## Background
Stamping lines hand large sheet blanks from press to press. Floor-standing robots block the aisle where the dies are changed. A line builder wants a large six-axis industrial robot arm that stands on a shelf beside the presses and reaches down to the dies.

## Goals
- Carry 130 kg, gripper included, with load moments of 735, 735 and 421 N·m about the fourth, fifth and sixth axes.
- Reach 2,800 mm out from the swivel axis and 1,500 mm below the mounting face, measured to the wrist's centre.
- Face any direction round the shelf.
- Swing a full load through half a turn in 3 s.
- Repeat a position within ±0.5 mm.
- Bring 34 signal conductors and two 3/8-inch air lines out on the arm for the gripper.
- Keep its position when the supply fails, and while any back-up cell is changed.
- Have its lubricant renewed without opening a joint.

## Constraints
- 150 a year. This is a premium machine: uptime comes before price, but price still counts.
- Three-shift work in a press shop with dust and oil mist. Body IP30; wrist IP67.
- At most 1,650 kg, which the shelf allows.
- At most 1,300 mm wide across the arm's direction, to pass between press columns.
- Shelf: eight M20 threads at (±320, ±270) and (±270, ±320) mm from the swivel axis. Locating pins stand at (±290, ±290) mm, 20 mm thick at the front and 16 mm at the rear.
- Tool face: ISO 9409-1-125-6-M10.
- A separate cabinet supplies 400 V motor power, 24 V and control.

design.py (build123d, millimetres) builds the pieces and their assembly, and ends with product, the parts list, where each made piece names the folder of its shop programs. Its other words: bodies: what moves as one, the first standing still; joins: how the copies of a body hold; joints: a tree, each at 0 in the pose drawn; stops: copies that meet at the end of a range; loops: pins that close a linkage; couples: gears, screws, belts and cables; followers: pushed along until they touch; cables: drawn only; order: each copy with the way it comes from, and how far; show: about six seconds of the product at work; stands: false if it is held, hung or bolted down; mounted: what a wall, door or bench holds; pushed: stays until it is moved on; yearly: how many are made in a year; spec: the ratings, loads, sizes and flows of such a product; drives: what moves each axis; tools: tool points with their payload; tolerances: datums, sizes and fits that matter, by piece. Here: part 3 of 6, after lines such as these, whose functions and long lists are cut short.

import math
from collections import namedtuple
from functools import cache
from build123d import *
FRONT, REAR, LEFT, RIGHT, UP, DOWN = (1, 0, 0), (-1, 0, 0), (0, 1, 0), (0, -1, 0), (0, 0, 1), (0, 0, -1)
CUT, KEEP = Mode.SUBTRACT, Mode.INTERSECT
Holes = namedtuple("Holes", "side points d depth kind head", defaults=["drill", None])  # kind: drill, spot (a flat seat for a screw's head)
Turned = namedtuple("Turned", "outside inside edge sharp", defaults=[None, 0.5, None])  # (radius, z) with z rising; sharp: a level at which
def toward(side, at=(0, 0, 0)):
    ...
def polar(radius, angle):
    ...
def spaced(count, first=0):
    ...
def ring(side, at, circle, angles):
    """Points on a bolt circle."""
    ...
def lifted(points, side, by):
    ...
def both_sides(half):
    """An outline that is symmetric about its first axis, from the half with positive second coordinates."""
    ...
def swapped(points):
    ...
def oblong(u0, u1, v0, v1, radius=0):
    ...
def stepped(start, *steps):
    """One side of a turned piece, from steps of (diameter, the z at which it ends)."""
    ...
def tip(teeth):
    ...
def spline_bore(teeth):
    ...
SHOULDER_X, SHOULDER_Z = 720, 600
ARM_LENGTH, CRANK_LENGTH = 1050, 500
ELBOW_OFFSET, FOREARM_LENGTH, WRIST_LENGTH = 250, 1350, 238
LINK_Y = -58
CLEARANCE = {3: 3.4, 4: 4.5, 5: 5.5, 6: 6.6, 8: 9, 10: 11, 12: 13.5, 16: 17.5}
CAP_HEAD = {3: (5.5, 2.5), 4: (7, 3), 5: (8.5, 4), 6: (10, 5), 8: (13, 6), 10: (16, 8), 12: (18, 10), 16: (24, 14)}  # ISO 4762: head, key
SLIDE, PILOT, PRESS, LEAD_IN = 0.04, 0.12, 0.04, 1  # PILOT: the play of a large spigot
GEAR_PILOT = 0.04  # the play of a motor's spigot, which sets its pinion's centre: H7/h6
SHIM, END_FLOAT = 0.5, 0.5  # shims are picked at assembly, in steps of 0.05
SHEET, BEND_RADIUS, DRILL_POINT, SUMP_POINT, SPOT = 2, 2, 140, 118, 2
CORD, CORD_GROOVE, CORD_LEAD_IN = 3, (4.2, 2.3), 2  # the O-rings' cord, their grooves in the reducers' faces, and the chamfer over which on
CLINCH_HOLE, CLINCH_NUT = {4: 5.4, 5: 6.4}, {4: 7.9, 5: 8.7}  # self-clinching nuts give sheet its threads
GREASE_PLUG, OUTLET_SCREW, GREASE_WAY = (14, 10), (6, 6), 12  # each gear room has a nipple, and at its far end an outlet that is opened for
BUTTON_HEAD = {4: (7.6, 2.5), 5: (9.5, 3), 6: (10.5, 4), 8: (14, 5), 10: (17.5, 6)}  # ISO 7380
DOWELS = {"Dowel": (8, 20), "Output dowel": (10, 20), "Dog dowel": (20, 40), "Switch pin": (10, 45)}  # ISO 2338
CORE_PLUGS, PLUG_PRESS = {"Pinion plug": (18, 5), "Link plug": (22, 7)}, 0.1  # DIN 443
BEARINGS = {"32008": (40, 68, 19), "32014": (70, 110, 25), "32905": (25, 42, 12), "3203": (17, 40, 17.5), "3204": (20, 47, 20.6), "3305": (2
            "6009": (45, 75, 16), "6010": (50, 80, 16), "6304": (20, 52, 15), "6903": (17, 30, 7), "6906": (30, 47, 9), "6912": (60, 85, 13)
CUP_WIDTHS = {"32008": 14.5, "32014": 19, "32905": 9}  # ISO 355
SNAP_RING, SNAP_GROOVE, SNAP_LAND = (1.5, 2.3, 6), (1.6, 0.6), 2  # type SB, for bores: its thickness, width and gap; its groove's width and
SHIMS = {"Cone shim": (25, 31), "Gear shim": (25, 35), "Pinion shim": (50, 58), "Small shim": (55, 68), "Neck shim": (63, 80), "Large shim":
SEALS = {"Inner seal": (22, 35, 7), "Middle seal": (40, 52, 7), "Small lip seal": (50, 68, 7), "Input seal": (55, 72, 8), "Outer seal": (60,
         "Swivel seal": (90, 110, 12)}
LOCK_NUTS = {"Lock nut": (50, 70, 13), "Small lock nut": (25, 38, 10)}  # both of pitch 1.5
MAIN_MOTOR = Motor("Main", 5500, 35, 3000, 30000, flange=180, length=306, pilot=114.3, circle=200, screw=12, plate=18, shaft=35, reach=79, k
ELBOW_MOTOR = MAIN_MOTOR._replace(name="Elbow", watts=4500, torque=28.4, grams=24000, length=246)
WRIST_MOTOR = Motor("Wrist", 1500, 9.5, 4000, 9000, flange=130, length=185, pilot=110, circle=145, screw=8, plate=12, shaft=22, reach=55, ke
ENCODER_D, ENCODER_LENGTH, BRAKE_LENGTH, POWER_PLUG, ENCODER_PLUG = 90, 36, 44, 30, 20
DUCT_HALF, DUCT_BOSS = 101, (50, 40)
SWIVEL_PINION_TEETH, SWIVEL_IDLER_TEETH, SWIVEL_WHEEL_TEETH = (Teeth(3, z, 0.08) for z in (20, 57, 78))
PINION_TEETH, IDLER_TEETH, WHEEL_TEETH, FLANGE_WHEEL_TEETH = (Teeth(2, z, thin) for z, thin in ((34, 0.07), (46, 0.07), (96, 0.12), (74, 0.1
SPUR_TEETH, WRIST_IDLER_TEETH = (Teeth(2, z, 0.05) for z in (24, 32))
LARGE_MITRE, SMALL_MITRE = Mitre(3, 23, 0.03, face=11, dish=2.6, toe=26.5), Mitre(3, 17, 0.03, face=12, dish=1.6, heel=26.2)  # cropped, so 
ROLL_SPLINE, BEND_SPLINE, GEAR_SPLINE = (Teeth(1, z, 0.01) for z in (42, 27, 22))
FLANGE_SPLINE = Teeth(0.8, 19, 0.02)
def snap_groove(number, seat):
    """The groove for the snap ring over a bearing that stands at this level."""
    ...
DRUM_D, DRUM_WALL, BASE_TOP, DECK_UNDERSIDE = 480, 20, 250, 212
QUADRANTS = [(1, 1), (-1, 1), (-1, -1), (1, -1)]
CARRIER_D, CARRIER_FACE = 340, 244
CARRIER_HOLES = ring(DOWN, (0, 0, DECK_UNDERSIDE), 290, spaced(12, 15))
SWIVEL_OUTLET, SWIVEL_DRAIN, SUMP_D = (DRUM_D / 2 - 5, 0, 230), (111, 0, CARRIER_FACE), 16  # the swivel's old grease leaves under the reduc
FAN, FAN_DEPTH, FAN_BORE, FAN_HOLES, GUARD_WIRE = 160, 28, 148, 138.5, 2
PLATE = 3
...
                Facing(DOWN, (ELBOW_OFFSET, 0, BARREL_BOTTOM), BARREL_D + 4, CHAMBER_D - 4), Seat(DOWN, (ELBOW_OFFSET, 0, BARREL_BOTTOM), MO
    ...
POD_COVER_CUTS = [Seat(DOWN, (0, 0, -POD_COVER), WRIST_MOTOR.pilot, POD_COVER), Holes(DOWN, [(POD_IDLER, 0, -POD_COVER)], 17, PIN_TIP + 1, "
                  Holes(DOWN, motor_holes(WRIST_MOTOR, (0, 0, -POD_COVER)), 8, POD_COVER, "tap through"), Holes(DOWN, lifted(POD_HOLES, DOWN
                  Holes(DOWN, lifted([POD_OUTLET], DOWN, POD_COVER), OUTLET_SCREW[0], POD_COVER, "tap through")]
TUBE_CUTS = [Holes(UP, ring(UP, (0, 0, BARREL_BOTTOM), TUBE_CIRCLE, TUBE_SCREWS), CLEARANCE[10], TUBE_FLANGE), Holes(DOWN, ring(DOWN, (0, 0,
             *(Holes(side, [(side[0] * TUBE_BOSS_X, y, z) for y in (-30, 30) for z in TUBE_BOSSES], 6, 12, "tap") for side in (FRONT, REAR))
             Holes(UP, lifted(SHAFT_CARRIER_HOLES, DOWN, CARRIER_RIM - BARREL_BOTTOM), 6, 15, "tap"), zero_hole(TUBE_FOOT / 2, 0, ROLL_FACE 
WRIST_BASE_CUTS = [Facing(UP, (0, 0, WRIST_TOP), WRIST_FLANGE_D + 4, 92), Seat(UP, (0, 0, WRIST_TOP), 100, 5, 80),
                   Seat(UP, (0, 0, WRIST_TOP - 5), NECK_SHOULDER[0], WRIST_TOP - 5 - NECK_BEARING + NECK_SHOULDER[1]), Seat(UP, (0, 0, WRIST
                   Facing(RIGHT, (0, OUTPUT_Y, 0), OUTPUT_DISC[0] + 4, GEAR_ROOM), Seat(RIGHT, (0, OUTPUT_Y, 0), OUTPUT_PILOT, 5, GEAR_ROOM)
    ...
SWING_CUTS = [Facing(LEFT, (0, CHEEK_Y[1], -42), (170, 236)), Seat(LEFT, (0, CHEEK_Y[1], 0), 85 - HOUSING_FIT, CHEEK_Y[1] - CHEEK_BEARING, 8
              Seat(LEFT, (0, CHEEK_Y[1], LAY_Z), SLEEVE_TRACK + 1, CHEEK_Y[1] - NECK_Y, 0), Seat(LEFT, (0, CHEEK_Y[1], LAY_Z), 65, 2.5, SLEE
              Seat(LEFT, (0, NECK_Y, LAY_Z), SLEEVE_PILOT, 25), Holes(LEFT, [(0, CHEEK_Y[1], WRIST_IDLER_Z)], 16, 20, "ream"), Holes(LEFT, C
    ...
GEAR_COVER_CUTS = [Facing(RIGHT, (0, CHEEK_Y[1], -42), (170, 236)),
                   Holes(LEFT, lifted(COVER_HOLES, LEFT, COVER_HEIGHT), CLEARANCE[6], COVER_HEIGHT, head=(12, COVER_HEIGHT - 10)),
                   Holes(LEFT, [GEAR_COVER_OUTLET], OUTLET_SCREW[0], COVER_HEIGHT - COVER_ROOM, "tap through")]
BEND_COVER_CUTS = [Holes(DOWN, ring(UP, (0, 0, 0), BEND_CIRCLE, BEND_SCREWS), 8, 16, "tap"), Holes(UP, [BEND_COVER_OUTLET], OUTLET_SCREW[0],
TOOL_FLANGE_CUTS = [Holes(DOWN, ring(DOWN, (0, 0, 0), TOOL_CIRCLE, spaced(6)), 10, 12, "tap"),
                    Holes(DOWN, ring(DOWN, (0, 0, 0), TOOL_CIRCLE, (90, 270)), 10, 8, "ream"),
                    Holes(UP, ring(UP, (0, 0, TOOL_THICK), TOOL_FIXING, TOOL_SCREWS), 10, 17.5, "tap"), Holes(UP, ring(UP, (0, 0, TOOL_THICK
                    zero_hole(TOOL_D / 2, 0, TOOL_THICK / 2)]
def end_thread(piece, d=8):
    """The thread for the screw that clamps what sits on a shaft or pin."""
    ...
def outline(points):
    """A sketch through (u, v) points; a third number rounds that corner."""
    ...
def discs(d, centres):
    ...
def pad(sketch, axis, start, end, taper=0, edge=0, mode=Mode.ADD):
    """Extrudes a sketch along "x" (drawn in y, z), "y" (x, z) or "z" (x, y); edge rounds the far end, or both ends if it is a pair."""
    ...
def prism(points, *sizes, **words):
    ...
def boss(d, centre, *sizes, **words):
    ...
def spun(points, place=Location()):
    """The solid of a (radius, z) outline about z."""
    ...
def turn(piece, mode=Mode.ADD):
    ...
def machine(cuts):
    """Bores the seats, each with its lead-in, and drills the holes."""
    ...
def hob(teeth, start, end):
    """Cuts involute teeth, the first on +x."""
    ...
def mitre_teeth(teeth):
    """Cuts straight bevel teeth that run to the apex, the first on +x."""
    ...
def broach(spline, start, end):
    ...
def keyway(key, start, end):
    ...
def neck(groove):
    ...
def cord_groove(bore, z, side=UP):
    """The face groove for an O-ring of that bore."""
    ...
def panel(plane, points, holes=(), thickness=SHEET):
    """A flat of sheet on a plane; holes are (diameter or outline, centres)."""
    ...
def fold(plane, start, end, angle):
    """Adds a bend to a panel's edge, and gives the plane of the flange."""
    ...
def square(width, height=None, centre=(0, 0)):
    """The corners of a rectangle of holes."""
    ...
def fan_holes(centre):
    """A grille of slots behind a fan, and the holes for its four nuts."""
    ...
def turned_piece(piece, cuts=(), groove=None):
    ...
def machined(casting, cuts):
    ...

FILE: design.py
# ---------------------------------------------------------------- Turret

@cache
def turret_casting():
    with BuildPart() as turret:
        prism(TURRET_SIDE, "y", -WALL_Y - 10, WALL_Y + 10)
        prism(TURRET_PLAN, "z", DISC_TOP - 10, 900, mode=KEEP)
        with BuildPart(mode=Mode.PRIVATE) as front_waist:
            add(spun([(NECK_R, DISC_TOP - 5), (NECK_R, BELLY, 90), (520, BELLY), (520, DISC_TOP - 5)]))
            split(bisect_by=Plane.YZ)
        with BuildPart(mode=Mode.PRIVATE) as rear_waist:
            add(spun([(NECK_R, DISC_TOP - 5), (NECK_R, 400, 200), (360, 720), (420, 720), (420, DISC_TOP - 5)]))
            split(bisect_by=Plane.YZ, keep=Keep.BOTTOM)
        add([front_waist.part, rear_waist.part], mode=CUT)
        add(spun([(0, DISC_BOTTOM), (NECK_R + 8, DISC_BOTTOM), (NECK_R + 12, RIM_BOTTOM), (DISC_D / 2, RIM_BOTTOM, 4), (DISC_D / 2, DISC_TOP, 4), (0, DISC_TOP)]))
        add(spun([(0, DISC_TOP), (WALL_Y - 2, DISC_TOP), (WALL_Y - 4, 340, 20), (250, DECK, 10), (0, DECK)]))
        prism(OPENING_SIDE, "y", -CHEEK_IN, CHEEK_IN, edge=(FLOOR_COVE, FLOOR_COVE), mode=CUT)
        with BuildPart(mode=Mode.PRIVATE) as opening:
            prism(OPENING_SIDE, "y", -WALL_Y, WALL_Y)
            prism(TURRET_OPENING, "z", DECK - 80, 950, mode=KEEP)
        with BuildPart(mode=Mode.PRIVATE) as hollow:
            prism(HOLLOW_SIDE, "y", -WALL_Y, WALL_Y)
            prism(TURRET_HOLLOW, "z", DECK - 10, 950, mode=KEEP)
        add([opening.part, hollow.part], mode=CUT)
        for name, drive in DRIVES.items():
            j = drive.side[1]
            boss(CHEEK_D[name], (SHOULDER_X, SHOULDER_Z), "y", j * CHEEK_IN, j * (CHEEK_OUT - 4), edge=(0, 8))
            boss(drive.flange + 2, (SHOULDER_X, SHOULDER_Z), "y", j * CHEEK_WEB, j * CHEEK_OUT)
            prism(LIFTING_LUG, "y", *(j * y for y in LUG_Y), edge=(6, 6))
            boss(drive.case + 4, (SHOULDER_X, SHOULDER_Z), "y", j * (CHEEK_IN - 1), j * (CHEEK_OUT - 50), mode=CUT)
            pad(discs(42, SIDE_BOSSES), "y", j * (WALL_Y - 10), j * (WALL_Y + 6))
            prism(CABLE_WINDOW, "y", j * (CHEEK_IN + 10), j * CHEEK_OUT, mode=CUT)
            prism(TOP_LUG, "y", *(j * y for y in TOP_LUG_Y[name]))
        prism(UPPER_STOP, "y", 72, CHEEK_WEB - 4)
        prism(LOWER_STOP, "y", 10, 85)
        prism(GEAR_CASE_PLAN, "z", 350, PAD_TOP)
        pad(discs(HEAD_POCKET, [p[:2] for p in DRY_HOLES]), "z", HEAD_SEAT, PAD_TOP, mode=CUT)
        add(spun([(0, DISC_BOTTOM), (DRUM_D / 2 + 6, DISC_BOTTOM), (DRUM_D / 2 + 4, CASE_TOP), (CASE_SPIGOT / 2 - 20, CASE_TOP), (CASE_SPIGOT / 2 - 20, CASE_TOP + 26),
                  (CASE_SPIGOT / 2 - 24, 350), (80, 350), (80, PAD_TOP), (0, PAD_TOP)]), mode=CUT)
    return turret.part


def make_turret():
    return machined(turret_casting(), TURRET_CUTS)


def make_swivel_dog():
    """Its nose meets the stop lever; its pin stands over the zone switch when the arm points to the rear."""
    with BuildPart() as dog:
        panel(Plane.XY.offset(DISC_TOP), DOG_PLAN, thickness=STOP_PLATE)
        machine(DOG_CUTS)
    return dog.part


def make_stop_lever():
    with BuildPart() as lever:
        with BuildSketch():
            with Locations((STOP_LENGTH / 2, 0)):
                SlotCenterToCenter(STOP_LENGTH, STOP_WIDTH)
        extrude(amount=STOP_PLATE)
        machine(STOP_LEVER_CUTS)
    return lever.part


@cache
def gear_case_casting():
    column = Pos(SWIVEL_MOTOR_X, 0, 0)
    with BuildPart() as case:
        prism(GEAR_CASE_PLAN, "z", PAD_TOP, GEAR_CASE_TOP, taper=1, edge=3)
        boss(136, (0, 0), "z", GEAR_CASE_TOP - 1, GEAR_CASE_TOP + 6, taper=10)
        add(spun([(0, GEAR_CASE_TOP - 5), (54, GEAR_CASE_TOP - 5), (54, 495, 20), (82, 530), (82, SWIVEL_MOTOR_Z - 10), (0, SWIVEL_MOTOR_Z - 10)], column))
        prism(oblong(SWIVEL_MOTOR_X - 93, SWIVEL_MOTOR_X + 93, -93, 93, 18), "z", SWIVEL_MOTOR_Z - 24, SWIVEL_MOTOR_Z)
        prism(COLUMN_RIB, "x", SWIVEL_MOTOR_X - 14, SWIVEL_MOTOR_X - 2)
        prism(GEAR_CASE_ROOM, "z", PAD_TOP, GEAR_CASE_CEILING + 3.5, taper=1, edge=4, mode=CUT)
        boss(40, (SWIVEL_IDLER_X, 0), "z", GEAR_CASE_CEILING + 5, GEAR_CASE_CEILING)
        boss(76, (SWIVEL_MOTOR_X, 0), "z", PAD_TOP + 20, SWIVEL_MOTOR_Z, mode=CUT)
        boss(96, (0, 0), "z", PAD_TOP + 20, GEAR_CASE_TOP + 6, mode=CUT)
    return case.part


def make_swivel_gear_case():
    return machined(gear_case_casting(), GEAR_CASE_CUTS)


def make_clamp_bracket():
    """An angle, bent at a radius of its thickness; the plugs pass its window."""
    heel, knee = BRACKET_FACE + BRACKET, GEAR_CASE_TOP + 2 * BRACKET
    with BuildPart() as bracket:
        panel(Plane.XY.offset(GEAR_CASE_TOP), both_sides([(BRACKET_TOE, BRACKET_HALF, 8), (heel, BRACKET_HALF)]), [(CLEARANCE[8], [p[:2] for p in BRACKET_HOLES])], BRACKET)
        revolve(bracket.faces().sort_by(Axis.X)[0], Axis((heel, 0, knee), LEFT), 90)
        panel(Plane.YZ.offset(BRACKET_FACE - BRACKET), [(-BRACKET_HALF, knee), (BRACKET_HALF, knee), *BRACKET_UPRIGHT], [(BRACKET_WINDOW, [(0, 0)])], BRACKET)
        machine(BRACKET_CUTS)
    return bracket.part


def spur_gear(piece, teeth, cuts=(), spline=None, key=None, groove=None):
    """A turned blank, hobbed over its largest diameter, with a spline, a keyway or a snap ring's groove in its bore."""
    with BuildPart() as gear:
        turn(piece)
        if groove:
            neck(groove)
        hob(teeth, *span(piece.outside, tip(teeth)))
        machine(cuts)
        if spline:
            broach(spline, *span(piece.inside, spline_bore(spline)))
        if key:
            keyway(*key)
    return gear.part


def span(side, d):
    """Where a diameter of a turned piece starts and ends."""
    levels = [z for r, z in side if abs(2 * r - d) < 1e-6]
    return min(levels), max(levels)


def make_swivel_wheel():
    return spur_gear(SWIVEL_WHEEL, SWIVEL_WHEEL_TEETH, SWIVEL_WHEEL_CUTS)


def make_swivel_idler():
    return spur_gear(SWIVEL_IDLER, SWIVEL_IDLER_TEETH, groove=SWIVEL_IDLER_GROOVE)


def make_swivel_pinion():
    return spur_gear(SWIVEL_PINION, SWIVEL_PINION_TEETH, SWIVEL_PINION_CUTS, key=(MAIN_MOTOR.key, *SWIVEL_PINION_KEY))


@cache
def make_idler_pin():
    return turned_piece(IDLER_PIN)


def make_swivel_idler_pin():
    return turned_piece(SWIVEL_IDLER_PIN)


def make_shoulder_motor_plate():
    return turned_piece(motor_plate(DRIVES["shoulder"]), motor_plate_cuts(DRIVES["shoulder"]))


def make_elbow_motor_plate():
    return turned_piece(motor_plate(DRIVES["elbow"]), motor_plate_cuts(DRIVES["elbow"]))


@cache
def make_fan_wall():
    """Carries a motor's fan between two duct plates; x runs along it, z = 0 is its inner face."""
    half = DUCT_HALF - SHEET - BEND_RADIUS
    with BuildPart() as wall:
        lip = fold(Plane.XY, (0, half), (FAN_WALL, half), -90)
        panel(lip, [(0, 0), (FAN_WALL, 0), (FAN_WALL, FAN_WALL_LIP, 3), (0, FAN_WALL_LIP, 3)], [(CLINCH_HOLE[5], [(s, 12) for s in FAN_WALL_HOLES])])
        mirror(about=Plane.XZ)
        panel(Plane.XY, oblong(0, FAN_WALL, -half, half), fan_holes((FAN_ALONG, 0)))
    return wall.part


def on_slant(along, inward):
    """A point of a shoulder duct's plate, measured from the start of its slanted fan wall."""
    (u, v), (du, dv) = FAN_WALL_START, polar(1, 90 - FAN_WALL_SLANT)
    return u + along * du + inward * dv, v + along * dv - inward * du


LIP_HOLE = 12 + BEND_RADIUS
SLANT_HOLES = [on_slant(s, LIP_HOLE) for s in FAN_WALL_HOLES]
UPRIGHT_HOLES = [(LIP_HOLE - DUCT_HALF, FAN_WALL + 2 - s) for s in FAN_WALL_HOLES]
BOSS_HOLES = [(j * DUCT_BOSS[0], DUCT_BOSS[1]) for j in (1, -1)]


def duct_plate(points, wall_holes):
    with BuildPart() as plate:
        panel(Plane.XY, points, [(CLEARANCE[6], BOSS_HOLES), (CLEARANCE[5], wall_holes)])
    return plate.part


def slanted_duct_plate(length):
    corner = on_slant(FAN_WALL, -SHEET)
    end = [(103, length, 4), (-103, length, 4), (-103, corner[1], 4)] if length > corner[1] else [(103, length, 4), (-60, length, 10), (-88, corner[1], 4)]
    return duct_plate([(*on_slant(0, -SHEET), 3), (-215, on_slant(0, -SHEET)[1], 4), (-215, 2, 4), (103, 2, 4), *end, (*corner, 4)], SLANT_HOLES)


def make_shoulder_duct_roof():
    return slanted_duct_plate(MAIN_MOTOR.length - 28)


def make_elbow_duct_roof():
    return slanted_duct_plate(ELBOW_MOTOR.length - 28)


@cache
def make_duct_floor():
    return slanted_duct_plate(130)


@cache
def make_duct_end():
    """Lies on the motor's end, round its encoder."""
    with BuildPart() as plate:
        panel(Plane.XY, END_PLATE, [(CLEARANCE[6], END_PLATE_HOLES)])
    return plate.part


@cache
def make_swivel_duct_side():
    return duct_plate(SWIVEL_DUCT, UPRIGHT_HOLES)


# ---------------------------------------------------------------- Lower arm, crank and link

def arm_section(x, half, bottom, top, corner, wall=0):
    half, bottom, top, corner = half - wall, bottom + wall, top - wall, max(corner - 0.6 * wall, 8)
    points = [(bottom, half - corner, 6), (bottom + corner, half, 6), (top - corner, half, 6), (top, half - corner, 6)]
    return Plane.YZ.offset(x) * outline(swapped(both_sides(points)))


@cache
def arm_casting():
    x0, x1, y0, y1 = ARM_COVER
    with BuildPart() as arm:
        loft([arm_section(*row) for row in ARM_ROWS], ruled=True)
        boss(FORK_D, (ARM_LENGTH, 0), "y", -FORK_OUT, FORK_OUT)
        prism(oblong(x0 - 3, x1 + 3, y0 - 3, y1 + 3, 10), "z", 30, ARM_COVER_Z)
        room = [*ARM_ROWS[1:4], (CROTCH - CROTCH_WALL, 140, *ARM_ROWS[4][2:])]
        loft([arm_section(*ARM_ROWS[0], ROOT_WALL), *(arm_section(*row, ARM_WALL) for row in room)], ruled=True, mode=CUT)
        prism(ROOT_HAUNCH, "y", -90, 95)
        prism(ROOT_WEB, "x", *ROOT_WEB_X)
        add(spun(oblong(0, 23, -16, 0), toward(FOLD_SIDE, FOLD_PAD).location))
        prism(ARM_ROOT, "z", -200, 100, mode=CUT)
        fillet(arm.edges().sort_by_distance(ROOF_EDGE)[0], ROOF_ROUND)
        prism(FORK_GAP, "y", -FORK_IN, FORK_IN, mode=CUT)
        prism(oblong(*CROTCH_WINDOW, CROTCH_CORNER), "x", CROTCH - 30, CROTCH + 30, mode=CUT)
        prism(oblong(x0 + 20, x1 - 20, y0 + 18, y1 - 18, 15), "z", 0, ARM_COVER_Z, mode=CUT)
        boss(ARM_HUB_D, (0, 0), "y", HUB_FACE, HUB_BACK, edge=8)
        prism([(40, -150), (40, 140), (110, 120, 60), (185, 36, 60), (250, 4), (250, -124), (200, -150)], "y", 124, HUB_BACK)
        boss(120, (0, 0), "y", HUB_BACK - 20, HUB_FACE, mode=CUT)
        boss(ELBOW_PIVOT.track + 6, (ARM_LENGTH, 0), "y", -FORK_OUT, FORK_OUT, mode=CUT)
        pad(discs(46, ARM_POSTS), "z", 27, POST_TOP)
        boss(46, ARM_POSTS[0], "z", 0, 28)
        boss(50, ARM_LUG[:2], "z", -135, ARM_LUG[2])
        boss(30, ARM_ZERO[::2], "y", 105, ARM_ZERO[1])
        for j in (1, -1):
            prism(FORK_STEP, "y", j * (FORK_IN + 3), j * (FORK_IN + 21))
    return arm.part


def make_lower_arm():
    return machined(arm_casting(), ARM_CUTS)


def make_window_liner():
    """Its spigot lies loosely in the cast window, and its flange is screwed to the crotch."""
    window = outline(oblong(*CROTCH_WINDOW, CROTCH_CORNER))
    spigot, opening = (offset(window, -by) for by in (LINER_PLAY, LINER_PLAY + LINER_LIP + 1))
    start, end = CROTCH - CROTCH_WALL - LINER_LIP, CROTCH + LINER_LIP
    with BuildPart() as liner:
        pad(spigot, "x", start, end)
        prism(LINER_FLANGE, "x", CROTCH, CROTCH + PLATE)
        pad(opening, "x", start, end, mode=CUT)
        fillet([edge for k in (0, -1) for edge in liner.faces().sort_by(Axis.X)[k].inner_wires()[0].edges()], LINER_LIP)
        pad(discs(CLEARANCE[5], [p[1:] for p in LINER_HOLES]), "x", CROTCH, end, mode=CUT)
    return liner.part


def make_arm_cover():
    with BuildPart() as cover:
        panel(Plane.XY.offset(ARM_COVER_Z), oblong(*ARM_COVER, 8), [(CLEARANCE[5], [p[:2] for p in ARM_COVER_HOLES])], PLATE)
    return cover.part


def link_ear_holes():
    boss(LINK_PIVOT.track + 6, (0, CRANK_LENGTH), "y", LINK_Y - LINK_PIVOT.outer, LINK_Y + LINK_PIVOT.outer, mode=CUT)


@cache
def crank_casting():
    with BuildPart() as crank:
        prism(CRANK_SIDE, "y", -123, 7, edge=(6, 6))
        prism([(-140, 30), (-140, 520), (20, 520), (20, 215), *CRANK_END[-2:]], "x", -150, 150, mode=KEEP)
        prism(CRANK_STEP, "y", 8, 3, taper=30, mode=CUT)
        boss(CRANK_HUB_D, (0, 0), "y", -HUB_FACE, -HUB_BACK, edge=8)
        boss(EAR_D, (0, CRANK_LENGTH), "y", LINK_Y - LINK_PIVOT.outer, LINK_Y + LINK_PIVOT.outer)
        boss(52, CRANK_PAD[1:], "x", -100, CRANK_PAD[0])
        prism(CRANK_GAP, "y", LINK_Y - LINK_PIVOT.inner, LINK_Y + LINK_PIVOT.inner, mode=CUT)
        prism(CRANK_POCKET, "x", CRANK_GAP[0][0], CRANK_GAP[1][0], mode=CUT)
        boss(120, (0, 0), "y", -HUB_FACE, 0, mode=CUT)
        link_ear_holes()
    return crank.part


def make_crank():
    return machined(crank_casting(), CRANK_CUTS)


@cache
def link_casting():
    """A cored box section, cranked upward, so that it clears the hubs when the parallelogram lies flat."""
    with BuildPart() as link:
        for j in (1, -1):
            prism(LINK_SIDE, "y", 0, j * LINK_HALF, taper=DRAFT, edge=5)
            for points in LINK_ENDS:
                prism(points, "y", j * (LINK_HALF + 1), j * (LINK_HALF - LINK_END_STEP), taper=30, mode=CUT)
            for x in (0, ARM_LENGTH):
                boss(LINK_EYE_D, (x, 0), "y", 0, j * LINK_EYE_HALF, taper=DRAFT, edge=4)
        prism(oblong(LINK_PAD[0] - 50, LINK_PAD[0] + 50, LINK_PAD[1] - 20, LINK_PAD[1] + 20, 19), "y", LINK_HALF - 1, LINK_EYE_HALF)
        for points in LINK_SIDE_PADS:
            prism(points, "y", LINK_END_STEP + 1 - LINK_HALF, -LINK_EYE_HALF, taper=10)
        prism(LINK_ROOM, "y", LINK_WALL - LINK_HALF, LINK_HALF - LINK_WALL, edge=(5, 5), mode=CUT)
        for x, z in LINK_CORE_HOLES:
            boss(CORE_HOLE, (x, 0), "z", z - 30, z + 1, mode=CUT)
        boss(LINK_RELIEF[1], LINK_RELIEF[0], "y", -LINK_HALF - 1, 7 - LINK_HALF, taper=30, mode=CUT)
    return link.part


def make_link():
    return machined(link_casting(), LINK_CUTS)


@cache
def make_link_pin():
    return turned_piece(pivot_pin(LINK_PIVOT), end_thread(pivot_pin(LINK_PIVOT), LINK_PIVOT.bolt[0]))


def make_elbow_pin():
    return turned_piece(pivot_pin(ELBOW_PIVOT), end_thread(pivot_pin(ELBOW_PIVOT), ELBOW_PIVOT.bolt[0]))


def pin_washer(pivot):
    with BuildPart() as disc:
        boss(pivot.head[0], (0, 0), "z", 0, pivot.head[1])
        boss(CLEARANCE[pivot.bolt[0]], (0, 0), "z", 0, pivot.head[1], mode=CUT)
    return disc.part


@cache
def make_link_washer():
    return pin_washer(LINK_PIVOT)


def make_elbow_washer():
    return pin_washer(ELBOW_PIVOT)


@cache
def make_link_seal_ring():
    return turned_piece(seal_ring(LINK_PIVOT))


@cache
def make_elbow_seal_ring():
    return turned_piece(seal_ring(ELBOW_PIVOT))


@cache
def make_link_cap():
    return turned_piece(pivot_cap(LINK_PIVOT), cap_cuts(LINK_PIVOT))


@cache
def make_elbow_cap():
    return turned_piece(pivot_cap(ELBOW_PIVOT), cap_cuts(ELBOW_PIVOT))


# ---------------------------------------------------------------- Forearm

@cache
def housing_casting():
    """The elbow lever, the gear chamber and the three motor pods, in one piece."""
    axis, inner = (ELBOW_OFFSET, 0), LEVER_HALF - HOUSING_WALL
    with BuildPart() as housing:
        prism(LEVER_SIDE, "y", -LEVER_HALF, LEVER_HALF, edge=(8, 8))
        boss(FORK_D - 4, (0, 0), "y", -LEVER_HALF + 1, LEVER_HALF - 1, edge=(5, 5))
        boss(126, (0, 0), "y", -PIVOT_HALF, PIVOT_HALF)
        boss(EAR_D, (0, CRANK_LENGTH), "y", LINK_Y - LINK_PIVOT.outer, LINK_Y + LINK_PIVOT.outer)
        prism(EAR_ROOT, "y", -LEVER_HALF + 10, LINK_Y - LINK_PIVOT.outer + 4, taper=12)
        prism(EAR_LUG, "y", LINK_Y + LINK_PIVOT.inner, LINK_Y + LINK_PIVOT.outer - 5)
        prism(CAP_RELIEF, "y", LINK_Y + LINK_PIVOT.outer, LEVER_HALF + 1, mode=CUT)
        prism(TOWER_PLAN, "z", BARREL_TOP - 10, 0, edge=3)
        for j in (1, -1):
            prism(CHEEK_PLATE, "y", *(j * y for y in CHEEK_PLATE_Y), edge=4)
        loft([Plane.XY.offset(z) * outline([(140, LEVER_HALF - 1), (140, CHEEK_PLATE_Y[1] - 1), (x, LEVER_HALF - 1)]) for z, x in CHEEK_RAMP], ruled=True)
        with BuildPart(mode=Mode.PRIVATE) as barrel:
            boss(BARREL_D, axis, "z", BARREL_BOTTOM, BARREL_TOP, edge=8)
            prism(BARREL_END, "x", 100, 400, mode=KEEP)
        add(barrel.part)
        with BuildPart(mode=Mode.PRIVATE) as pod_body:
            prism([(x - 60 * (x < 0), y, r) for x, y, r in POD_PLAN], "z", -POD_COVER, POD_BOTTOM, taper=1, edge=7)
            prism(POD_SIDE, "y", -120, 120, mode=KEEP)
        with BuildPart(mode=Mode.PRIVATE) as pod_room:
            prism(POD_ROOM, "z", 0, POD_FLOOR, edge=5)
            prism(POD_ROOM_SIDE, "y", -120, 120, mode=KEEP)
            prism(oblong(-150, -80, -54, 54, 8), "z", POD_GEARS - 6, POD_GEARS + GEAR_WIDTH + 5.5)
            boss(23, (POD_IDLER, 0), "z", POD_GEARS, POD_FLOOR - 1, taper=-12, mode=CUT)
        add([pod_place(pod) * pod_body.part for pod in PODS.values()])
        prism(oblong(-62, 62, -392, -368, 11), "x", ELBOW_OFFSET + 90, ELBOW_OFFSET + BARREL_D / 2 + 5)
        prism(BARREL_LUG, "x", ELBOW_OFFSET - BARREL_D / 2 + 10, ELBOW_OFFSET - BARREL_D / 2 - 18, edge=3)
        boss(50, POD_BOSS, "y", -114, 114, edge=(3, 3))
        for z in (180, 340):
            prism(oblong(-62, 62, z - 12, z + 12, 11), "x", 140, 153)
        prism(oblong(*USER_PLATE, 8), "y", -LEVER_HALF + 5, -LEVER_HALF - 3)
        boss(64, SIDE_CAP, "y", LEVER_HALF - 5, LEVER_HALF + 34, taper=4, edge=8)
        with BuildSketch(mode=Mode.PRIVATE) as saddle:
            add(discs(SADDLE_D, [SADDLE_CENTRE]))
            add(outline([(SADDLE_END, 100), (-100, 100), (-100, -55), (-20, -55), (SADDLE_END, 0)]), mode=KEEP)
            fillet(saddle.vertices().sort_by(Axis.Y)[-1], 8)
        with BuildPart(mode=Mode.PRIVATE) as room:
            prism(LEVER_ROOM, "y", -inner, inner)
            prism(HARNESS_SLOT, "y", 0, inner)
            prism(oblong(110, 160, CHAMBER_TOP + 24, -24, 10), "y", -inner, inner)
            prism(oblong(-12, 110, 290, CAP_RELIEF[0][1] - HOUSING_WALL, 10), "y", LINK_Y + LINK_PIVOT.inner + HOUSING_WALL, inner)
            boss(116, (0, 0), "y", -LEVER_HALF, LEVER_HALF, mode=CUT)
            pad(saddle.sketch, "y", 0, inner, mode=CUT)
        add(room.part, mode=CUT)
        prism(LINK_GAP, "y", LINK_Y - LINK_PIVOT.inner, LINK_Y + LINK_PIVOT.inner, mode=CUT)
        link_ear_holes()
        prism(oblong(*LEVER_WINDOW, WINDOW_CORNER), "x", LEVER_BACK - 1, LEVER_BACK + HOUSING_WALL + 1, mode=CUT)
        boss(78, (0, 0), "y", 45 - PIVOT_HALF, PIVOT_HALF - 45, mode=CUT)
        prism(oblong(*USER_WINDOW, WINDOW_CORNER), "y", -LEVER_HALF - 3, -inner + 1, mode=CUT)
        boss(LARGE_GROMMET[0], MOTOR_CABLE_HOLE, "y", -LEVER_HALF - 1, LEVER_HALF + 1, mode=CUT)
        prism(TOWER_ROOM, "z", 0, -30, mode=CUT)
        prism(TOWER_CORE, "z", -24, CHAMBER_TOP + 24, edge=(6, 6), mode=CUT)
        add(spun([(0, BARREL_BOTTOM), (CHAMBER_D / 2, BARREL_BOTTOM), (CHAMBER_D / 2, BEND_GEARS + 26), (80, BEND_GEARS + 32), (80, CHAMBER_TOP, 3), (0, CHAMBER_TOP)], Pos(*axis)), mode=CUT)
        add([pod_place(pod) * pod_room.part for pod in PODS.values()], mode=CUT)
    return housing.part


def make_elbow_housing():
    return machined(housing_casting(), HOUSING_CUTS)

def make_tower_cover():
    with BuildPart() as cover:
        panel(Plane.XY, TOWER_COVER, [(CLEARANCE[6], [p[:2] for p in TOWER_HOLES])], PLATE)
    return cover.part


def make_lever_cover():
    with BuildPart() as cover:
        panel(Plane.YZ.offset(LEVER_BACK - PLATE), oblong(*LEVER_COVER, 8), [(CLEARANCE[5], [p[1:] for p in LEVER_COVER_HOLES])], PLATE)
    return cover.part


def make_user_plate():
    """The user's outlet: 34 conductors and two air lines."""
    with BuildPart() as plate:
        panel(Plane.XZ.offset(LEVER_HALF + 3), oblong(*USER_PLATE, 8),
              [(CLEARANCE[5], [(x, z) for x, _, z in USER_PLATE_HOLES]), (AIR_HOLE, [(x, OUTLET_AIR_Z) for x in OUTLET_AIR_X]), (USER_HOLE, [(OUTLET_X, OUTLET_PORT_Z)]),
               (CLINCH_HOLE[4], square(USER_SQUARE, centre=(OUTLET_X, OUTLET_PORT_Z)))], PLATE)
    return plate.part


@cache
def make_pod_cover():
    with BuildPart() as cover:
        prism(POD_PLAN, "z", -POD_COVER, 0)
        machine(POD_COVER_CUTS)
    return cover.part


@cache
def make_motor_pinion():
    return spur_gear(PINION, PINION_TEETH, key=(WRIST_MOTOR.key, *span(PINION.inside, WRIST_MOTOR.shaft)))


@cache
def make_idler():
    return spur_gear(IDLER, IDLER_TEETH, groove=IDLER_GROOVE)


def make_roll_wheel():
    return spur_gear(ROLL_WHEEL, WHEEL_TEETH, spline=ROLL_SPLINE)


def make_bend_wheel():
    return spur_gear(BEND_WHEEL, WHEEL_TEETH, spline=BEND_SPLINE)


def make_flange_wheel():
    return spur_gear(FLANGE_WHEEL, FLANGE_WHEEL_TEETH, spline=FLANGE_SPLINE)


def make_shaft_carrier():
    return turned_piece(SHAFT_CARRIER, SHAFT_CARRIER_CUTS, SHAFT_CARRIER_GROOVE)


def spline_spans(piece, spline):
    levels = [z for r, z in piece.outside if abs(2 * r - tip(spline)) < 1e-6]
    return list(zip(levels[::2], levels[1::2]))


def drive_shaft(piece, spline):
    with BuildPart() as shaft:
        turn(piece)
        for start, end in spline_spans(piece, spline):
            hob(spline, start, end)
    return shaft.part


def make_roll_shaft():
    return drive_shaft(ROLL_SHAFT, ROLL_SPLINE)


def make_bend_shaft():
    return drive_shaft(BEND_SHAFT, BEND_SPLINE)


def make_flange_shaft():
    return drive_shaft(FLANGE_SHAFT, FLANGE_SPLINE)


def tube_bosses():
    """Pads for the clamps of the user's hoses, and the oval one that runs out of the foot."""
    with BuildPart(mode=Mode.PRIVATE) as oval:
        prism(FOOT_BOSS, "y", TUBE_D / 2 - 6, TUBE_FOOT / 2)
        boss(TUBE_FOOT - 6, (0, 0), "z", ROLL_FACE + 24, BARREL_BOTTOM, mode=KEEP)
    add(oval.part)
    for j in (1, -1):
        for z in TUBE_BOSSES:
            prism(oblong(-45, 45, z - 15, z + 15, 14), "x", j * 55, j * TUBE_BOSS_X, taper=3, edge=2)


def make_forearm_tube():
    with BuildPart() as tube:
        turn(TUBE)
        fillet(tube.edges().filter_by(GeomType.CIRCLE).sort_by_distance((TUBE_NECK / 2, 0, FLANGE_BACK))[0], TUBE_ROOT)
        tube_bosses()
        boss(TUBE_BORE, (0, 0), "z", ROLL_FACE + 20, BARREL_BOTTOM - 20, mode=CUT)
        machine(TUBE_CUTS)
    return tube.part


# ---------------------------------------------------------------- Wrist

@cache
def wrist_base_casting():
    with BuildPart() as base:
        prism(oblong(-NECK_X, NECK_X, -NECK_Y + 1, NECK_Y - 1, 28), "z", 10, WRIST_TOP - 20)
        boss(HEAD_D, (0, 0), "y", OUTPUT_Y + 10, NECK_Y, edge=8)
        boss(OUTPUT_DISC[0], (0, 0), "y", OUTPUT_Y, OUTPUT_Y + OUTPUT_DISC[1], edge=6)
        add(spun([(0, WRIST_TOP - 44), (44, WRIST_TOP - 44), (WRIST_FLANGE_D / 2, WRIST_TOP - WRIST_FLANGE + 2), (WRIST_FLANGE_D / 2, WRIST_TOP), (0, WRIST_TOP)]))
        reach, level, width = NECK_BOSS
        prism(oblong(-26, 26, level - width / 2, level + width / 2, width / 2 - 1), "x", -reach, reach, edge=(3, 3))
        boss(GEAR_ROOM, (0, 0), "y", OUTPUT_Y, CONES + 1, edge=6, mode=CUT)
        pad(discs(17, [p[:2] for p in WRIST_HOLES]), "z", WRIST_TOP - WRIST_FLANGE, WRIST_TOP - 45, mode=CUT)
        boss(GEAR_ROOM + 1, (0, 0), "z", 12, NECK_BEARING - NECK_SHOULDER[1], edge=2, mode=CUT)
    return base.part


def make_wrist_base():
    return machined(wrist_base_casting(), WRIST_BASE_CUTS)


@cache
def swing_casting():
    """A fork: the ring round the bend reducer, the bridge that carries the flange reducer, and the cheek of the spur train."""
    with BuildPart() as swing:
        prism(BRIDGE, "y", RING_Y[1] - 1, CHEEK_Y[0] + 1)
        prism(RING_WEB, "y", RING_Y[1], RING_Y[0] + 4)
        boss(RING_D, (0, 0), "y", RING_Y[0], RING_Y[1], edge=3)
        prism(KITE, "y", CHEEK_Y[1], CHEEK_Y[0])
        boss(66, (0, 0), "y", CHEEK_Y[0] - 1, CHEEK_Y[1], mode=CUT)
        boss(RING_BORE + 2, (0, 0), "y", RING_Y[1], OUTPUT_Y + 28, mode=CUT)
        boss(58, (0, LAY_Z), "y", CONES - 1, -22, edge=8, mode=CUT)
        boss(60, (0, 0), "z", SWING_FACE, LAY_Z - 6, mode=CUT)
    return swing.part


def make_swing_housing():
    return machined(swing_casting(), SWING_CUTS)


@cache
def gear_cover_casting():
    with BuildPart() as cover:
        rim, crown = ([(across * x, along * z - shift, *r) for x, z, *r in KITE] for across, along, shift in ((0.994, 0.996, 0.15), (0.68, 0.92, 8)))
        loft([Plane.XZ.offset(-CHEEK_Y[1] - rise) * outline(points) for rise, points in ((0, KITE), (COVER_RIM, rim), (COVER_HEIGHT, crown))], ruled=True)
        prism(KITE_ROOM, "y", CHEEK_Y[1], CHEEK_Y[1] + COVER_ROOM, taper=2, edge=3, mode=CUT)
    return cover.part


def make_gear_cover():
    return machined(gear_cover_casting(), GEAR_COVER_CUTS)


def make_bend_cover():
    return turned_piece(BEND_COVER, BEND_COVER_CUTS)


def make_tool_flange():
    return turned_piece(TOOL_FLANGE, TOOL_FLANGE_CUTS)


def mitre_gear(piece, teeth, socket=None):
    """A mitre gear, with a broached socket in its shank or a spline on it."""
    with BuildPart() as gear:
        turn(piece)
        mitre_teeth(teeth)
        if socket:
            broach(socket, *span(piece.inside, spline_bore(socket)))
        else:
            hob(GEAR_SPLINE, *span(piece.outside, tip(GEAR_SPLINE)))
            machine(end_thread(piece))
    return gear.part


def make_bend_pinion():
    return machined(mitre_gear(BEND_PINION, LARGE_MITRE, BEND_SPLINE), BEND_PINION_CUTS)


def make_bend_gear():
    return mitre_gear(BEND_GEAR, LARGE_MITRE)


def make_flange_pinion():
    return mitre_gear(FLANGE_PINION, SMALL_MITRE, FLANGE_SPLINE)


def make_flange_gear():
    return mitre_gear(FLANGE_GEAR, SMALL_MITRE)


@cache
def make_mitre_shaft():
    return mitre_gear(MITRE_SHAFT, SMALL_MITRE)


@cache
def make_bearing_sleeve():
    return turned_piece(SLEEVE, groove=SLEEVE_GROOVE)


@cache
def make_neck_spacer():
    return turned_piece(NECK_RING)


def make_pinion_spacer():
    return turned_piece(PINION_RING)


@cache
def make_cone_spacer():
    return turned_piece(CONE_SPACER)


def make_cup_spacer():
    floor, rise = CUP_VEE.floor / 2, 2
    with BuildPart() as spacer:
        turn(CUP_SPACER)
        add(spun([(floor, CUP_VEE.start), (floor + rise, CUP_VEE.start - rise), (floor + rise, CUP_VEE.end + rise), (floor, CUP_VEE.end)]), mode=CUT)
    return spacer.part


@cache
def make_wrist_spur():
    return spur_gear(SPUR, SPUR_TEETH, spline=GEAR_SPLINE)


def make_wrist_idler():
    return spur_gear(WRIST_IDLER, WRIST_IDLER_TEETH, groove=WRIST_IDLER_GROOVE)


def make_wrist_idler_pin():
    return turned_piece(WRIST_PIN, end_thread(WRIST_PIN))


# ---------------------------------------------------------------- Bought: motors

def motor_end(motor):
    """Where a motor's stator ends and its brake begins."""
    return motor.length - ENCODER_LENGTH - BRAKE_LENGTH


def sockets(motor):
    """The end faces of a motor's power and encoder sockets, with z pointing out and x toward the flange."""
    seats = ((0.46 * motor.flange, POWER_PLUG, motor_end(motor) + BRAKE_LENGTH / 2), (ENCODER_D / 2, ENCODER_PLUG, motor.length - ENCODER_LENGTH / 2))
    return [Plane(origin=(-radius - 0.8 * d, 0, z), x_dir=DOWN, z_dir=REAR).location for radius, d, z in seats]


def socket(d, place):
    with BuildPart(mode=Mode.PRIVATE) as body:
        prism(oblong(-0.65 * d, 0.65 * d, -0.65 * d, 0.65 * d, 3), "z", -d, -0.5 * d)
        boss(d, (0, 0), "z", -0.5 * d, 0)
    add(place * body.part)


def frame_outline(width):
    """A motor's frame: a square whose corners are cut back to pass the screws."""
    flat = 0.215 * width
    return [(i * u, j * v, 4) for i, j in QUADRANTS for u, v in ((width / 2, flat), (flat, width / 2))[::i * j]]


def duct_threads(motor):
    along, height = DUCT_BOSS
    return [Holes(side, [tuple(toward(side, (0, 0, height)).from_local_coords((j * along, 0, DUCT_HALF))) for j in (1, -1)], 6, 10, "tap")
            for side in (FRONT, REAR, LEFT, RIGHT) if motor.flange == MAIN_MOTOR.flange]


@cache
def stator(motor):
    half = motor.flange / 2
    with BuildPart() as case:
        prism(oblong(-half, half, -half, half, 0.1 * motor.flange), "z", 0, motor.plate)
        turn(Turned(stepped(-4, (motor.pilot - GEAR_PILOT, 0))))
        prism(frame_outline(motor.flange - 2), "z", motor.plate, motor_end(motor), edge=2)
        for holes in duct_threads(motor):
            add([spun(oblong(0, 7, -32, 0), toward(holes.side, p).location) for p in holes.points])
        turn(Turned(stepped(-4, (motor.shaft + 6.1, 24), (0.55 * motor.flange + 1, motor_end(motor) - 16), (motor.shaft + 0.1, motor_end(motor))), None, 0.1), mode=CUT)
        machine([Holes(UP, motor_holes(motor, (0, 0, motor.plate)), CLEARANCE[motor.screw], motor.plate), *duct_threads(motor)])
    return case.part


def shaft_thread(motor):
    return [Holes(DOWN, [(0, 0, -motor.reach)], 8, 19, "tap")] if motor == WRIST_MOTOR else []


@cache
def rotor(motor):
    """With its parallel key, DIN 6885."""
    width = motor.key.width - SLIDE
    with BuildPart() as shaft:
        turn(Turned(stepped(-motor.reach, (motor.shaft - 0.01, -8), (motor.shaft + 6, 24.5), (0.55 * motor.flange, motor_end(motor) - 16.5), (motor.shaft, motor.length - ENCODER_LENGTH - 1),
                            (10, motor.length - 12))))
        prism(oblong(-width / 2, width / 2, -0.74 * motor.reach, -15, width / 2 - 0.1), "x", 0, motor.key.to - 0.3)
        machine(shaft_thread(motor))
    return shaft.part


def end_threads(motor):
    return [Holes(UP, [(x, y, motor.length - ENCODER_LENGTH) for x, y in END_PLATE_HOLES], 6, 10, "tap")] if motor.flange == MAIN_MOTOR.flange else []


@cache
def brake(motor):
    start = motor_end(motor)
    with BuildPart() as housing:
        prism(frame_outline(0.92 * motor.flange), "z", start, start + BRAKE_LENGTH, edge=3)
        socket(POWER_PLUG, sockets(motor)[0])
        boss(motor.shaft + 0.4, (0, 0), "z", start, start + BRAKE_LENGTH, mode=CUT)
        machine(end_threads(motor))
    return housing.part


@cache
def encoder(motor):
    with BuildPart() as housing:
        boss(ENCODER_D, (0, 0), "z", motor.length - ENCODER_LENGTH, motor.length, edge=5)
        socket(ENCODER_PLUG, sockets(motor)[1])
        boss(10.4, (0, 0), "z", motor.length - ENCODER_LENGTH, motor.length - 10, mode=CUT)
    return housing.part


def plug_outlet(d):
    return 1.3 * d, 0, 0.8 * d


@cache
def elbow_plug(d):
    """A keyed round plug with a coupling nut; its cable leaves along x."""
    reach, _, height = plug_outlet(d)
    with BuildPart() as plug:
        turn(Turned(stepped(-0.4 * d, (1.3 * d, 0.2 * d)), stepped(-0.4 * d, (d, 0), (0, 0.2 * d)), 0.8))
        boss(d, (0, 0), "z", 0.2 * d, 1.3 * d, edge=0.3 * d)
        boss(0.85 * d, (0, height), "x", 0, reach, edge=1.5)
    return plug.part


# ---------------------------------------------------------------- Bought: cycloidal reducers, each as case, carrier and input

Member = namedtuple("Member", "shape holes cords", defaults=[(), ()])  # cords: (bore, z, side) of each O-ring
RUN = 0.2


def main_reducer(drive):
    inner, spigot = CHEEK_IN - CHEEK_OUT + 5, CASE_FLANGE + 8
    return {"case": Member(Turned(stepped(inner, (drive.case - PILOT, 0), (drive.flange, CASE_FLANGE), (drive.case - PILOT, spigot)), stepped(inner, (drive.carrier + RUN, spigot)), 1),
                           [Holes(UP, ring(UP, (0, 0, CASE_FLANGE), drive.circle, drive.angles), CLEARANCE[12], CASE_FLANGE)], [(drive.case + 4, CASE_FLANGE, UP)]),
            "carrier": Member(Turned(stepped(OUTPUT_FACE, (drive.carrier - PILOT, 32)), stepped(OUTPUT_FACE, (0, -60.5), (55 + RUN, -52 - RUN / 2), (61 + RUN, -44 + RUN / 2), (55 + RUN, 32)), 1),
                              [Holes(UP, ring(UP, (0, 0, 32), drive.carrier_circle, HUB_SCREWS), CLEARANCE[16], 32 - OUTPUT_FACE, head=(26, 32 - HUB_SCREW_SEAT)),
                               Holes(UP, ring(UP, (0, 0, 32), drive.carrier_circle, [90 * drive.side[1]]), GREASE_WAY, 32 - OUTPUT_FACE)],
                              [(148, OUTPUT_FACE, DOWN), (drive.carrier_circle + 30, OUTPUT_FACE, DOWN)]),
            "input": Member(Turned(stepped(-60, (55, -52), (61, -44), (55, 50)), stepped(-60, (0, MOTOR_Y - CHEEK_OUT - MAIN_MOTOR.reach - 2), (MAIN_MOTOR.shaft, 50))))}


def wrist_input(face, end):
    """Takes a mitre gear's shank, which a screw draws home."""
    return Member(Turned(stepped(face, (40, end)), stepped(face, (CONE_SEAT + 0.02, face + 14), (spline_bore(GEAR_SPLINE), face + 41), (CLEARANCE[8], face + 46), (14, end))))


ROLL_OUTPUT = WRIST_TOP - FOREARM_LENGTH - ROLL_FACE
BEND_FACES = -RING_Y[0], BEND_FLANGE - RING_Y[0]
FLANGE_FACES = LAY_Z - SWING_FACE, LAY_Z + WRIST_LENGTH - TOOL_THICK
ROLL_NIPPLE, ROLL_OUTLET, FLANGE_NIPPLE = (0, 95, -26), (0, -95, -26), (-75, 0, 65)  # between the main bearings; the roll reducer has seals on its input too
REDUCERS = {
    "swivel": {"case": Member(Turned(stepped(262, (DRUM_D, CASE_TOP), (CASE_SPIGOT - PILOT, 344)), stepped(262, (CARRIER_D + RUN, 344)), 1),
                              [Holes(UP, lifted(TURRET_HOLES, UP, CASE_TOP - DECK), 12, 28, "tap")], [(410, CASE_TOP, UP)]),
               "carrier": Member(Turned(stepped(CARRIER_FACE, (CARRIER_D - PILOT, 344)), stepped(CARRIER_FACE, (140 + RUN, 344)), 1),
                                 [Holes(DOWN, lifted(CARRIER_HOLES, UP, CARRIER_FACE - DECK_UNDERSIDE), 16, 28, "tap"), Holes(DOWN, [SWIVEL_DRAIN], GREASE_WAY, 344 - CARRIER_FACE)], [(250, CARRIER_FACE, DOWN)]),
               "input": Member(Turned(stepped(CARRIER_FACE + 8, (140, SWIVEL_GEARS), (106 - SLIDE, SWIVEL_GEARS + 5)), stepped(CARRIER_FACE + 8, (98, SWIVEL_GEARS + 5))),
                               [Holes(UP, lifted(WHEEL_HOLES, UP, SWIVEL_GEARS), 8, 18, "tap")])},
    "shoulder": main_reducer(DRIVES["shoulder"]),
    "elbow": main_reducer(DRIVES["elbow"]),
    "roll": {"case": Member(Turned(stepped(-ROLL_CASE_LENGTH, (190, 0), (142 - PILOT, 9)), stepped(-ROLL_CASE_LENGTH, (130 + RUN, 9)), 1),
                            [Holes(UP, ring(UP, (0, 0, 0), ROLL_CIRCLE, ROLL_SCREWS), CLEARANCE[8], ROLL_CASE_LENGTH),
                             *grease_way(LEFT, ROLL_NIPPLE, 30), *grease_way(RIGHT, ROLL_OUTLET, 30)], [(148, 0, UP)]),
             "carrier": Member(Turned(stepped(ROLL_OUTPUT - 5, (100 - PILOT, ROLL_OUTPUT), (155, -ROLL_CASE_LENGTH - 0.5), (130, 6)), stepped(ROLL_OUTPUT - 5, (50, -95.5), (70 + RUN, 6)), 1),
                               [Holes(DOWN, ring(DOWN, (0, 0, ROLL_OUTPUT), WRIST_CIRCLE, WRIST_SCREWS), 8, 18, "tap"),
                                Holes(DOWN, [(*WRIST_DOWEL[:2], ROLL_OUTPUT)], *dowel_hole("Dowel", 1))], [(110, ROLL_OUTPUT, DOWN)]),
             "input": Member(Turned(stepped(-95, (70, 8)), stepped(-95, (36, -27), (spline_bore(ROLL_SPLINE), 8))))},
    "bend": {"case": Member(Turned(stepped(64, (RING_BORE - PILOT, BEND_FACES[0]), (RING_D, BEND_FACES[1]), (RING_BORE - PILOT, BEND_FACES[1] + 6)),
                                   stepped(64, (140 + RUN, 116.5), (40 + RUN, BEND_FACES[1] + 6)), 1),
                            [Holes(UP, ring(UP, (0, 0, BEND_FACES[1]), BEND_CIRCLE, BEND_SCREWS), CLEARANCE[8], BEND_FLANGE),
                             Holes(UP, ring(UP, (0, 0, BEND_FACES[1] + 6), BEND_OUTPUT_CIRCLE, BEND_OUTPUT_SCREWS), OUTPUT_HEAD[0], 4)], [(175, BEND_FACES[1], UP)]),
             "carrier": Member(Turned(stepped(-OUTPUT_Y - 4, (OUTPUT_PILOT - PILOT, -OUTPUT_Y), (140, 116)), stepped(-OUTPUT_Y - 4, (40 + RUN, 116)), 1),
                               [Holes(UP, ring(UP, (0, 0, 116), BEND_OUTPUT_CIRCLE, BEND_OUTPUT_SCREWS), CLEARANCE[10], 116 + OUTPUT_Y, head=OUTPUT_HEAD),
                                Holes(DOWN, ring(UP, (0, 0, -OUTPUT_Y), BEND_OUTPUT_CIRCLE, BEND_DOWEL), *dowel_hole("Output dowel", 1))], [(125, -OUTPUT_Y, DOWN)]),
             "input": wrist_input(BEND_INPUT_FACE, BEND_FACES[1] + 6)},
    "flange": {"case": Member(Turned(stepped(FLANGE_FACES[0] - 4, (FLANGE_SPIGOT - PILOT, FLANGE_FACES[0]), (150, FLANGE_FACES[1] - 2)),
                                     stepped(FLANGE_FACES[0] - 4, (40 + RUN, FLANGE_FACES[0] - 0.5), (100 + RUN, FLANGE_FACES[1] - 2)), 1),
                              [Holes(UP, [(x, y, FLANGE_FACES[0] + 12) for x, y, _ in FLANGE_CASE_HOLES], CLEARANCE[10], 12), *grease_way(REAR, FLANGE_NIPPLE, 25),
                               Holes(DOWN, ring(DOWN, (0, 0, FLANGE_FACES[0] - 4), TOOL_FIXING, TOOL_SCREWS), OUTPUT_HEAD[0], 4)], [(120, FLANGE_FACES[0], DOWN)]),
               "carrier": Member(Turned(stepped(FLANGE_FACES[0], (100, FLANGE_FACES[1]), (50 - SLIDE, FLANGE_FACES[1] + 3.5)), stepped(FLANGE_FACES[0], (40 + RUN, FLANGE_FACES[1] + 3.5)), 0.8),
                                 [Holes(DOWN, ring(DOWN, (0, 0, FLANGE_FACES[0]), TOOL_FIXING, TOOL_SCREWS), CLEARANCE[10], FLANGE_FACES[1] - FLANGE_FACES[0], head=OUTPUT_HEAD),
                                  Holes(UP, ring(DOWN, (0, 0, FLANGE_FACES[1]), TOOL_FIXING, TOOL_DOWEL), *dowel_hole("Output dowel", 1))], [(90, FLANGE_FACES[1], UP)]),
               "input": wrist_input(FLANGE_INPUT_FACE, FLANGE_FACES[1] - 4)}}


def main_bearings(axis, role):
    inside = REDUCERS[axis]["case"].shape.inside
    radius, play = max(r for r, _ in inside), RUN / 2 * (role == "case")
    low, high = span(inside, 2 * radius)
    add([spun(oblong(radius - 1, radius + 3 + play, z - 4 - play, z + 4 + play)) for z in (low + 18, high - 14)], mode=CUT if role == "case" else Mode.ADD)


def reducer(axis, role):
    member = REDUCERS[axis][role]
    with BuildPart() as part:
        turn(member.shape)
        if role != "input":
            main_bearings(axis, role)
        if (axis, role) == ("flange", "case"):
            prism(oblong(-80, 80, -80, 80, 14), "z", FLANGE_FACES[0], FLANGE_FACES[0] + 12)
            boss(100 + RUN, (0, 0), "z", FLANGE_FACES[0], FLANGE_FACES[0] + 12, mode=CUT)
        if role == "input" and axis in DRIVES:
            keyway(MAIN_MOTOR.key, *span(member.shape.inside, MAIN_MOTOR.shaft))
        elif role == "input" and axis in PODS:
            spline = ROLL_SPLINE if axis == "roll" else GEAR_SPLINE
            broach(spline, *span(member.shape.inside, spline_bore(spline)))
        machine(member.holes)
        for cord in member.cords:
            cord_groove(*cord)
    return part.part


# ---------------------------------------------------------------- Bought: bearings, seals and fasteners

@cache
def bearing_ring(number, role):
    bore, outside, width = BEARINGS[number]
    height, tapered = (outside - bore) / 2, len(number) == 5
    low, high = (bore / 2 + share * height for share in ((0.6, 0.35) if tapered else (0.32, 0.32)))
    gap = 0 if role == "inner" else 0.02 if tapered else 0.03 * height
    start = width - CUP_WIDTHS[number] if tapered and role == "outer" else 0
    race = [(low + gap + (high - low) * start / width, start), (high + gap, width)]
    with BuildPart() as part:
        turn(Turned(race, stepped(0, (bore, width)), 0.2) if role == "inner" else Turned(stepped(start, (outside, width)), race, 0.3))
        if not tapered:
            with Locations((0, 0, width / 2)):
                Torus(low, min(0.16 * height, 0.3 * width) + 0.02 * (role == "outer"), mode=Mode.ADD if role == "inner" else CUT)
    return part.part

@cache
def lip_seal(name):
    """z = 0 is its closed back."""
    bore, outside, width = SEALS[name]
    r, rim = bore / 2, (outside + PRESS) / 2
    return spun([(rim, 0), (rim, width - 0.6), (rim - 0.6, width), (rim - 1.5, width), (rim - 1.5, 2), (r + 3.2, 2), (r + 2.8, width - 1), (r + 1, width - 1), (r - 0.2, width - 2.5), (r + 1.2, 2), (r + 1.2, 0)])


@cache
def o_ring(bore):
    return Torus((bore + CORD) / 2, CORD / 2)


def hexagon(across, start, end, mode=Mode.ADD):
    prism([polar(across / math.sqrt(3), a) for a in spaced(6)], "z", start, end, mode=mode)


@cache
def cap_screw(d, length):
    head, key = CAP_HEAD[d]
    with BuildPart() as screw:
        add(spun([(0, -length), (d / 2 - 0.6, -length), (d / 2, 0.6 - length), (d / 2, 0), (head / 2, 0), (head / 2, 0.9 * d), (head / 2 - 0.09 * d, d), (0, d)]))
        hexagon(key, 0.45 * d, d, mode=CUT)
    return screw.part


@cache
def button_screw(d, length):
    (head, key), height = BUTTON_HEAD[d], 0.55 * d
    with BuildPart() as screw:
        add(spun([(0, -length), (d / 2 - 0.6, -length), (d / 2, 0.6 - length), (d / 2, 0), (head / 2, 0), (head / 2, 0.15 * height), (0.45 * head, 0.4 * height), (0.2 * head + 0.3, height), (0, height)]))
        hexagon(key, 0.35 * height, height, mode=CUT)
    return screw.part


@cache
def set_screw(d, length, nose="flat"):
    end = {"flat": [(0.35 * d, -length), (d / 2, 0.15 * d - length)], "cone": [(d / 8, -length), (d / 2, 3 * d / 8 - length)],
           "dog": [(d / 3, -length), (d / 3, d / 2 - length), (d / 2, 2 * d / 3 - length)]}[nose]
    with BuildPart() as screw:
        add(spun([(0, -length), *end, (d / 2, 0), (0, 0)]))
        hexagon(d / 2, -0.4 * length, 0, mode=CUT)
    return screw.part


@cache
def washer(bore, outside, thickness):
    return spun(oblong(bore / 2, outside / 2, 0, thickness))


@cache
def hex_nut(d, across, height):
    with BuildPart() as nut:
        hexagon(across, 0, height)
        boss(d, (0, 0), "z", 0, height, mode=CUT)
    return nut.part


@cache
def clinch_nut(d):
    """z = 0 is the face on the sheet."""
    return turned_piece(Turned(stepped(-0.9, (CLINCH_HOLE[d], 0), (CLINCH_NUT[d], 2)), stepped(-0.9, (d, 2)), 0.1))


@cache
def shim(name):
    bore, outside = SHIMS[name]
    return washer(bore, outside - 0.1, SHIM)


@cache
def snap_ring(number):
    (thickness, width, gap), outside = SNAP_RING, snap_groove(number, 0).floor
    with BuildPart() as snap:
        boss(outside, (0, 0), "z", 0, thickness)
        boss(outside - 2 * width, (0, 0), "z", 0, thickness, mode=CUT)
        prism(oblong(0, outside, -gap / 2, gap / 2), "z", 0, thickness, mode=CUT)
    return snap.part


@cache
def flush_stud(d, length):
    with BuildPart() as stud:
        boss(d, (0, 0), "z", 0, length)
        chamfer(stud.edges().sort_by(Axis.Z)[-1], 0.6)
    return stud.part


@cache
def dowel(name):
    return turned_piece(Turned(stepped(0, DOWELS[name]), None, 0.1 * DOWELS[name][0]))


@cache
def core_plug(name):
    """A cup; z = 0 is its rim."""
    d, height = CORE_PLUGS[name]
    return turned_piece(Turned(stepped(-height, (d + PLUG_PRESS, 0)), stepped(-height, (0, 1 - height), (d - 2, 0)), 0.3))


def lock_nut(name):
    d, outside, height = LOCK_NUTS[name]
    with BuildPart() as nut:
        add(spun([(d / 2, 0), (d / 2 + 4.4, 0), (outside / 2, 2.6), (outside / 2, height), (d / 2, height)]))
        with PolarLocations(outside / 2, 4):
            Box(5, 6, 2 * height, mode=CUT)
    return nut.part


def shoulder_screw():
    """z = 0 is the end of its shoulder."""
    shoulder, length, d, threaded = STOP_SCREW
    with BuildPart() as screw:
        turn(Turned(stepped(-threaded, (d, 0), (shoulder - SLIDE, length), (24, length + 11))))
        hexagon(8, length + 5, length + 11, mode=CUT)
    return screw.part


@cache
def eye_bolt():
    """DIN 580, M24."""
    with BuildPart() as bolt:
        add(spun([(0, -36), (11, -36), (12, -35), (12, 0), (25, 0), (25, 8), (15, 18), (0, 18)]))
        with Locations(Pos(0, 0, 46) * Rot(90, 0, 0)):
            Torus(35, 10)
    return bolt.part


@cache
def stop_pad():
    d, height = STOP_PAD
    return spun([(0, -14), (5, -14), (5, 0), (d / 2, 0), (d / 2 - 1, height, 4), (0, height)])


@cache
def grease_nipple():
    with BuildPart() as nipple:
        add(spun([(0, -5.5), (3, -5.5), (3, 3), (2.2, 5), (3.25, 7.5), (2.2, 10), (0, 10)]))
        hexagon(7, 0, 3)
    return nipple.part


# ---------------------------------------------------------------- Bought: fans and electrics

@cache
def fan():
    half = FAN / 2
    with BuildPart() as unit:
        prism(oblong(-half, half, -half, half, 10), "z", 0, FAN_DEPTH)
        boss(FAN_BORE + 2, (0, 0), "z", 0, FAN_DEPTH, mode=CUT)
        pad(discs(CLEARANCE[4], square(FAN_HOLES)), "z", 0, FAN_DEPTH, mode=CUT)
        boss(58, (0, 0), "z", 0, FAN_DEPTH - 2, edge=4)
        add([Rot(0, 0, a) * Pos(52, 0, 1.5) * Box(50, 6, 3, mode=Mode.PRIVATE) for a in spaced(4)])
        add([Rot(0, 0, a) * Pos(46, 0, FAN_DEPTH / 2) * Rot(28, 0, 0) * Box(48, 32, 2, mode=Mode.PRIVATE) for a in spaced(7, 10)])
    return unit.part


@cache
def fan_guard():
    with BuildPart() as guard:
        with BuildSketch():
            for radius in range(FAN_BORE // 2, 20, -8):
                Circle(radius + GUARD_WIRE / 2)
                Circle(radius - GUARD_WIRE / 2, mode=CUT)
            Circle(18)
            for angle in (45, -45):
                Rectangle(FAN_HOLES * math.sqrt(2), 2 * GUARD_WIRE, rotation=angle)
            add(discs(10, square(FAN_HOLES)))
            add(discs(CLEARANCE[4], square(FAN_HOLES)), mode=CUT)
        extrude(amount=GUARD_WIRE)
    return guard.part
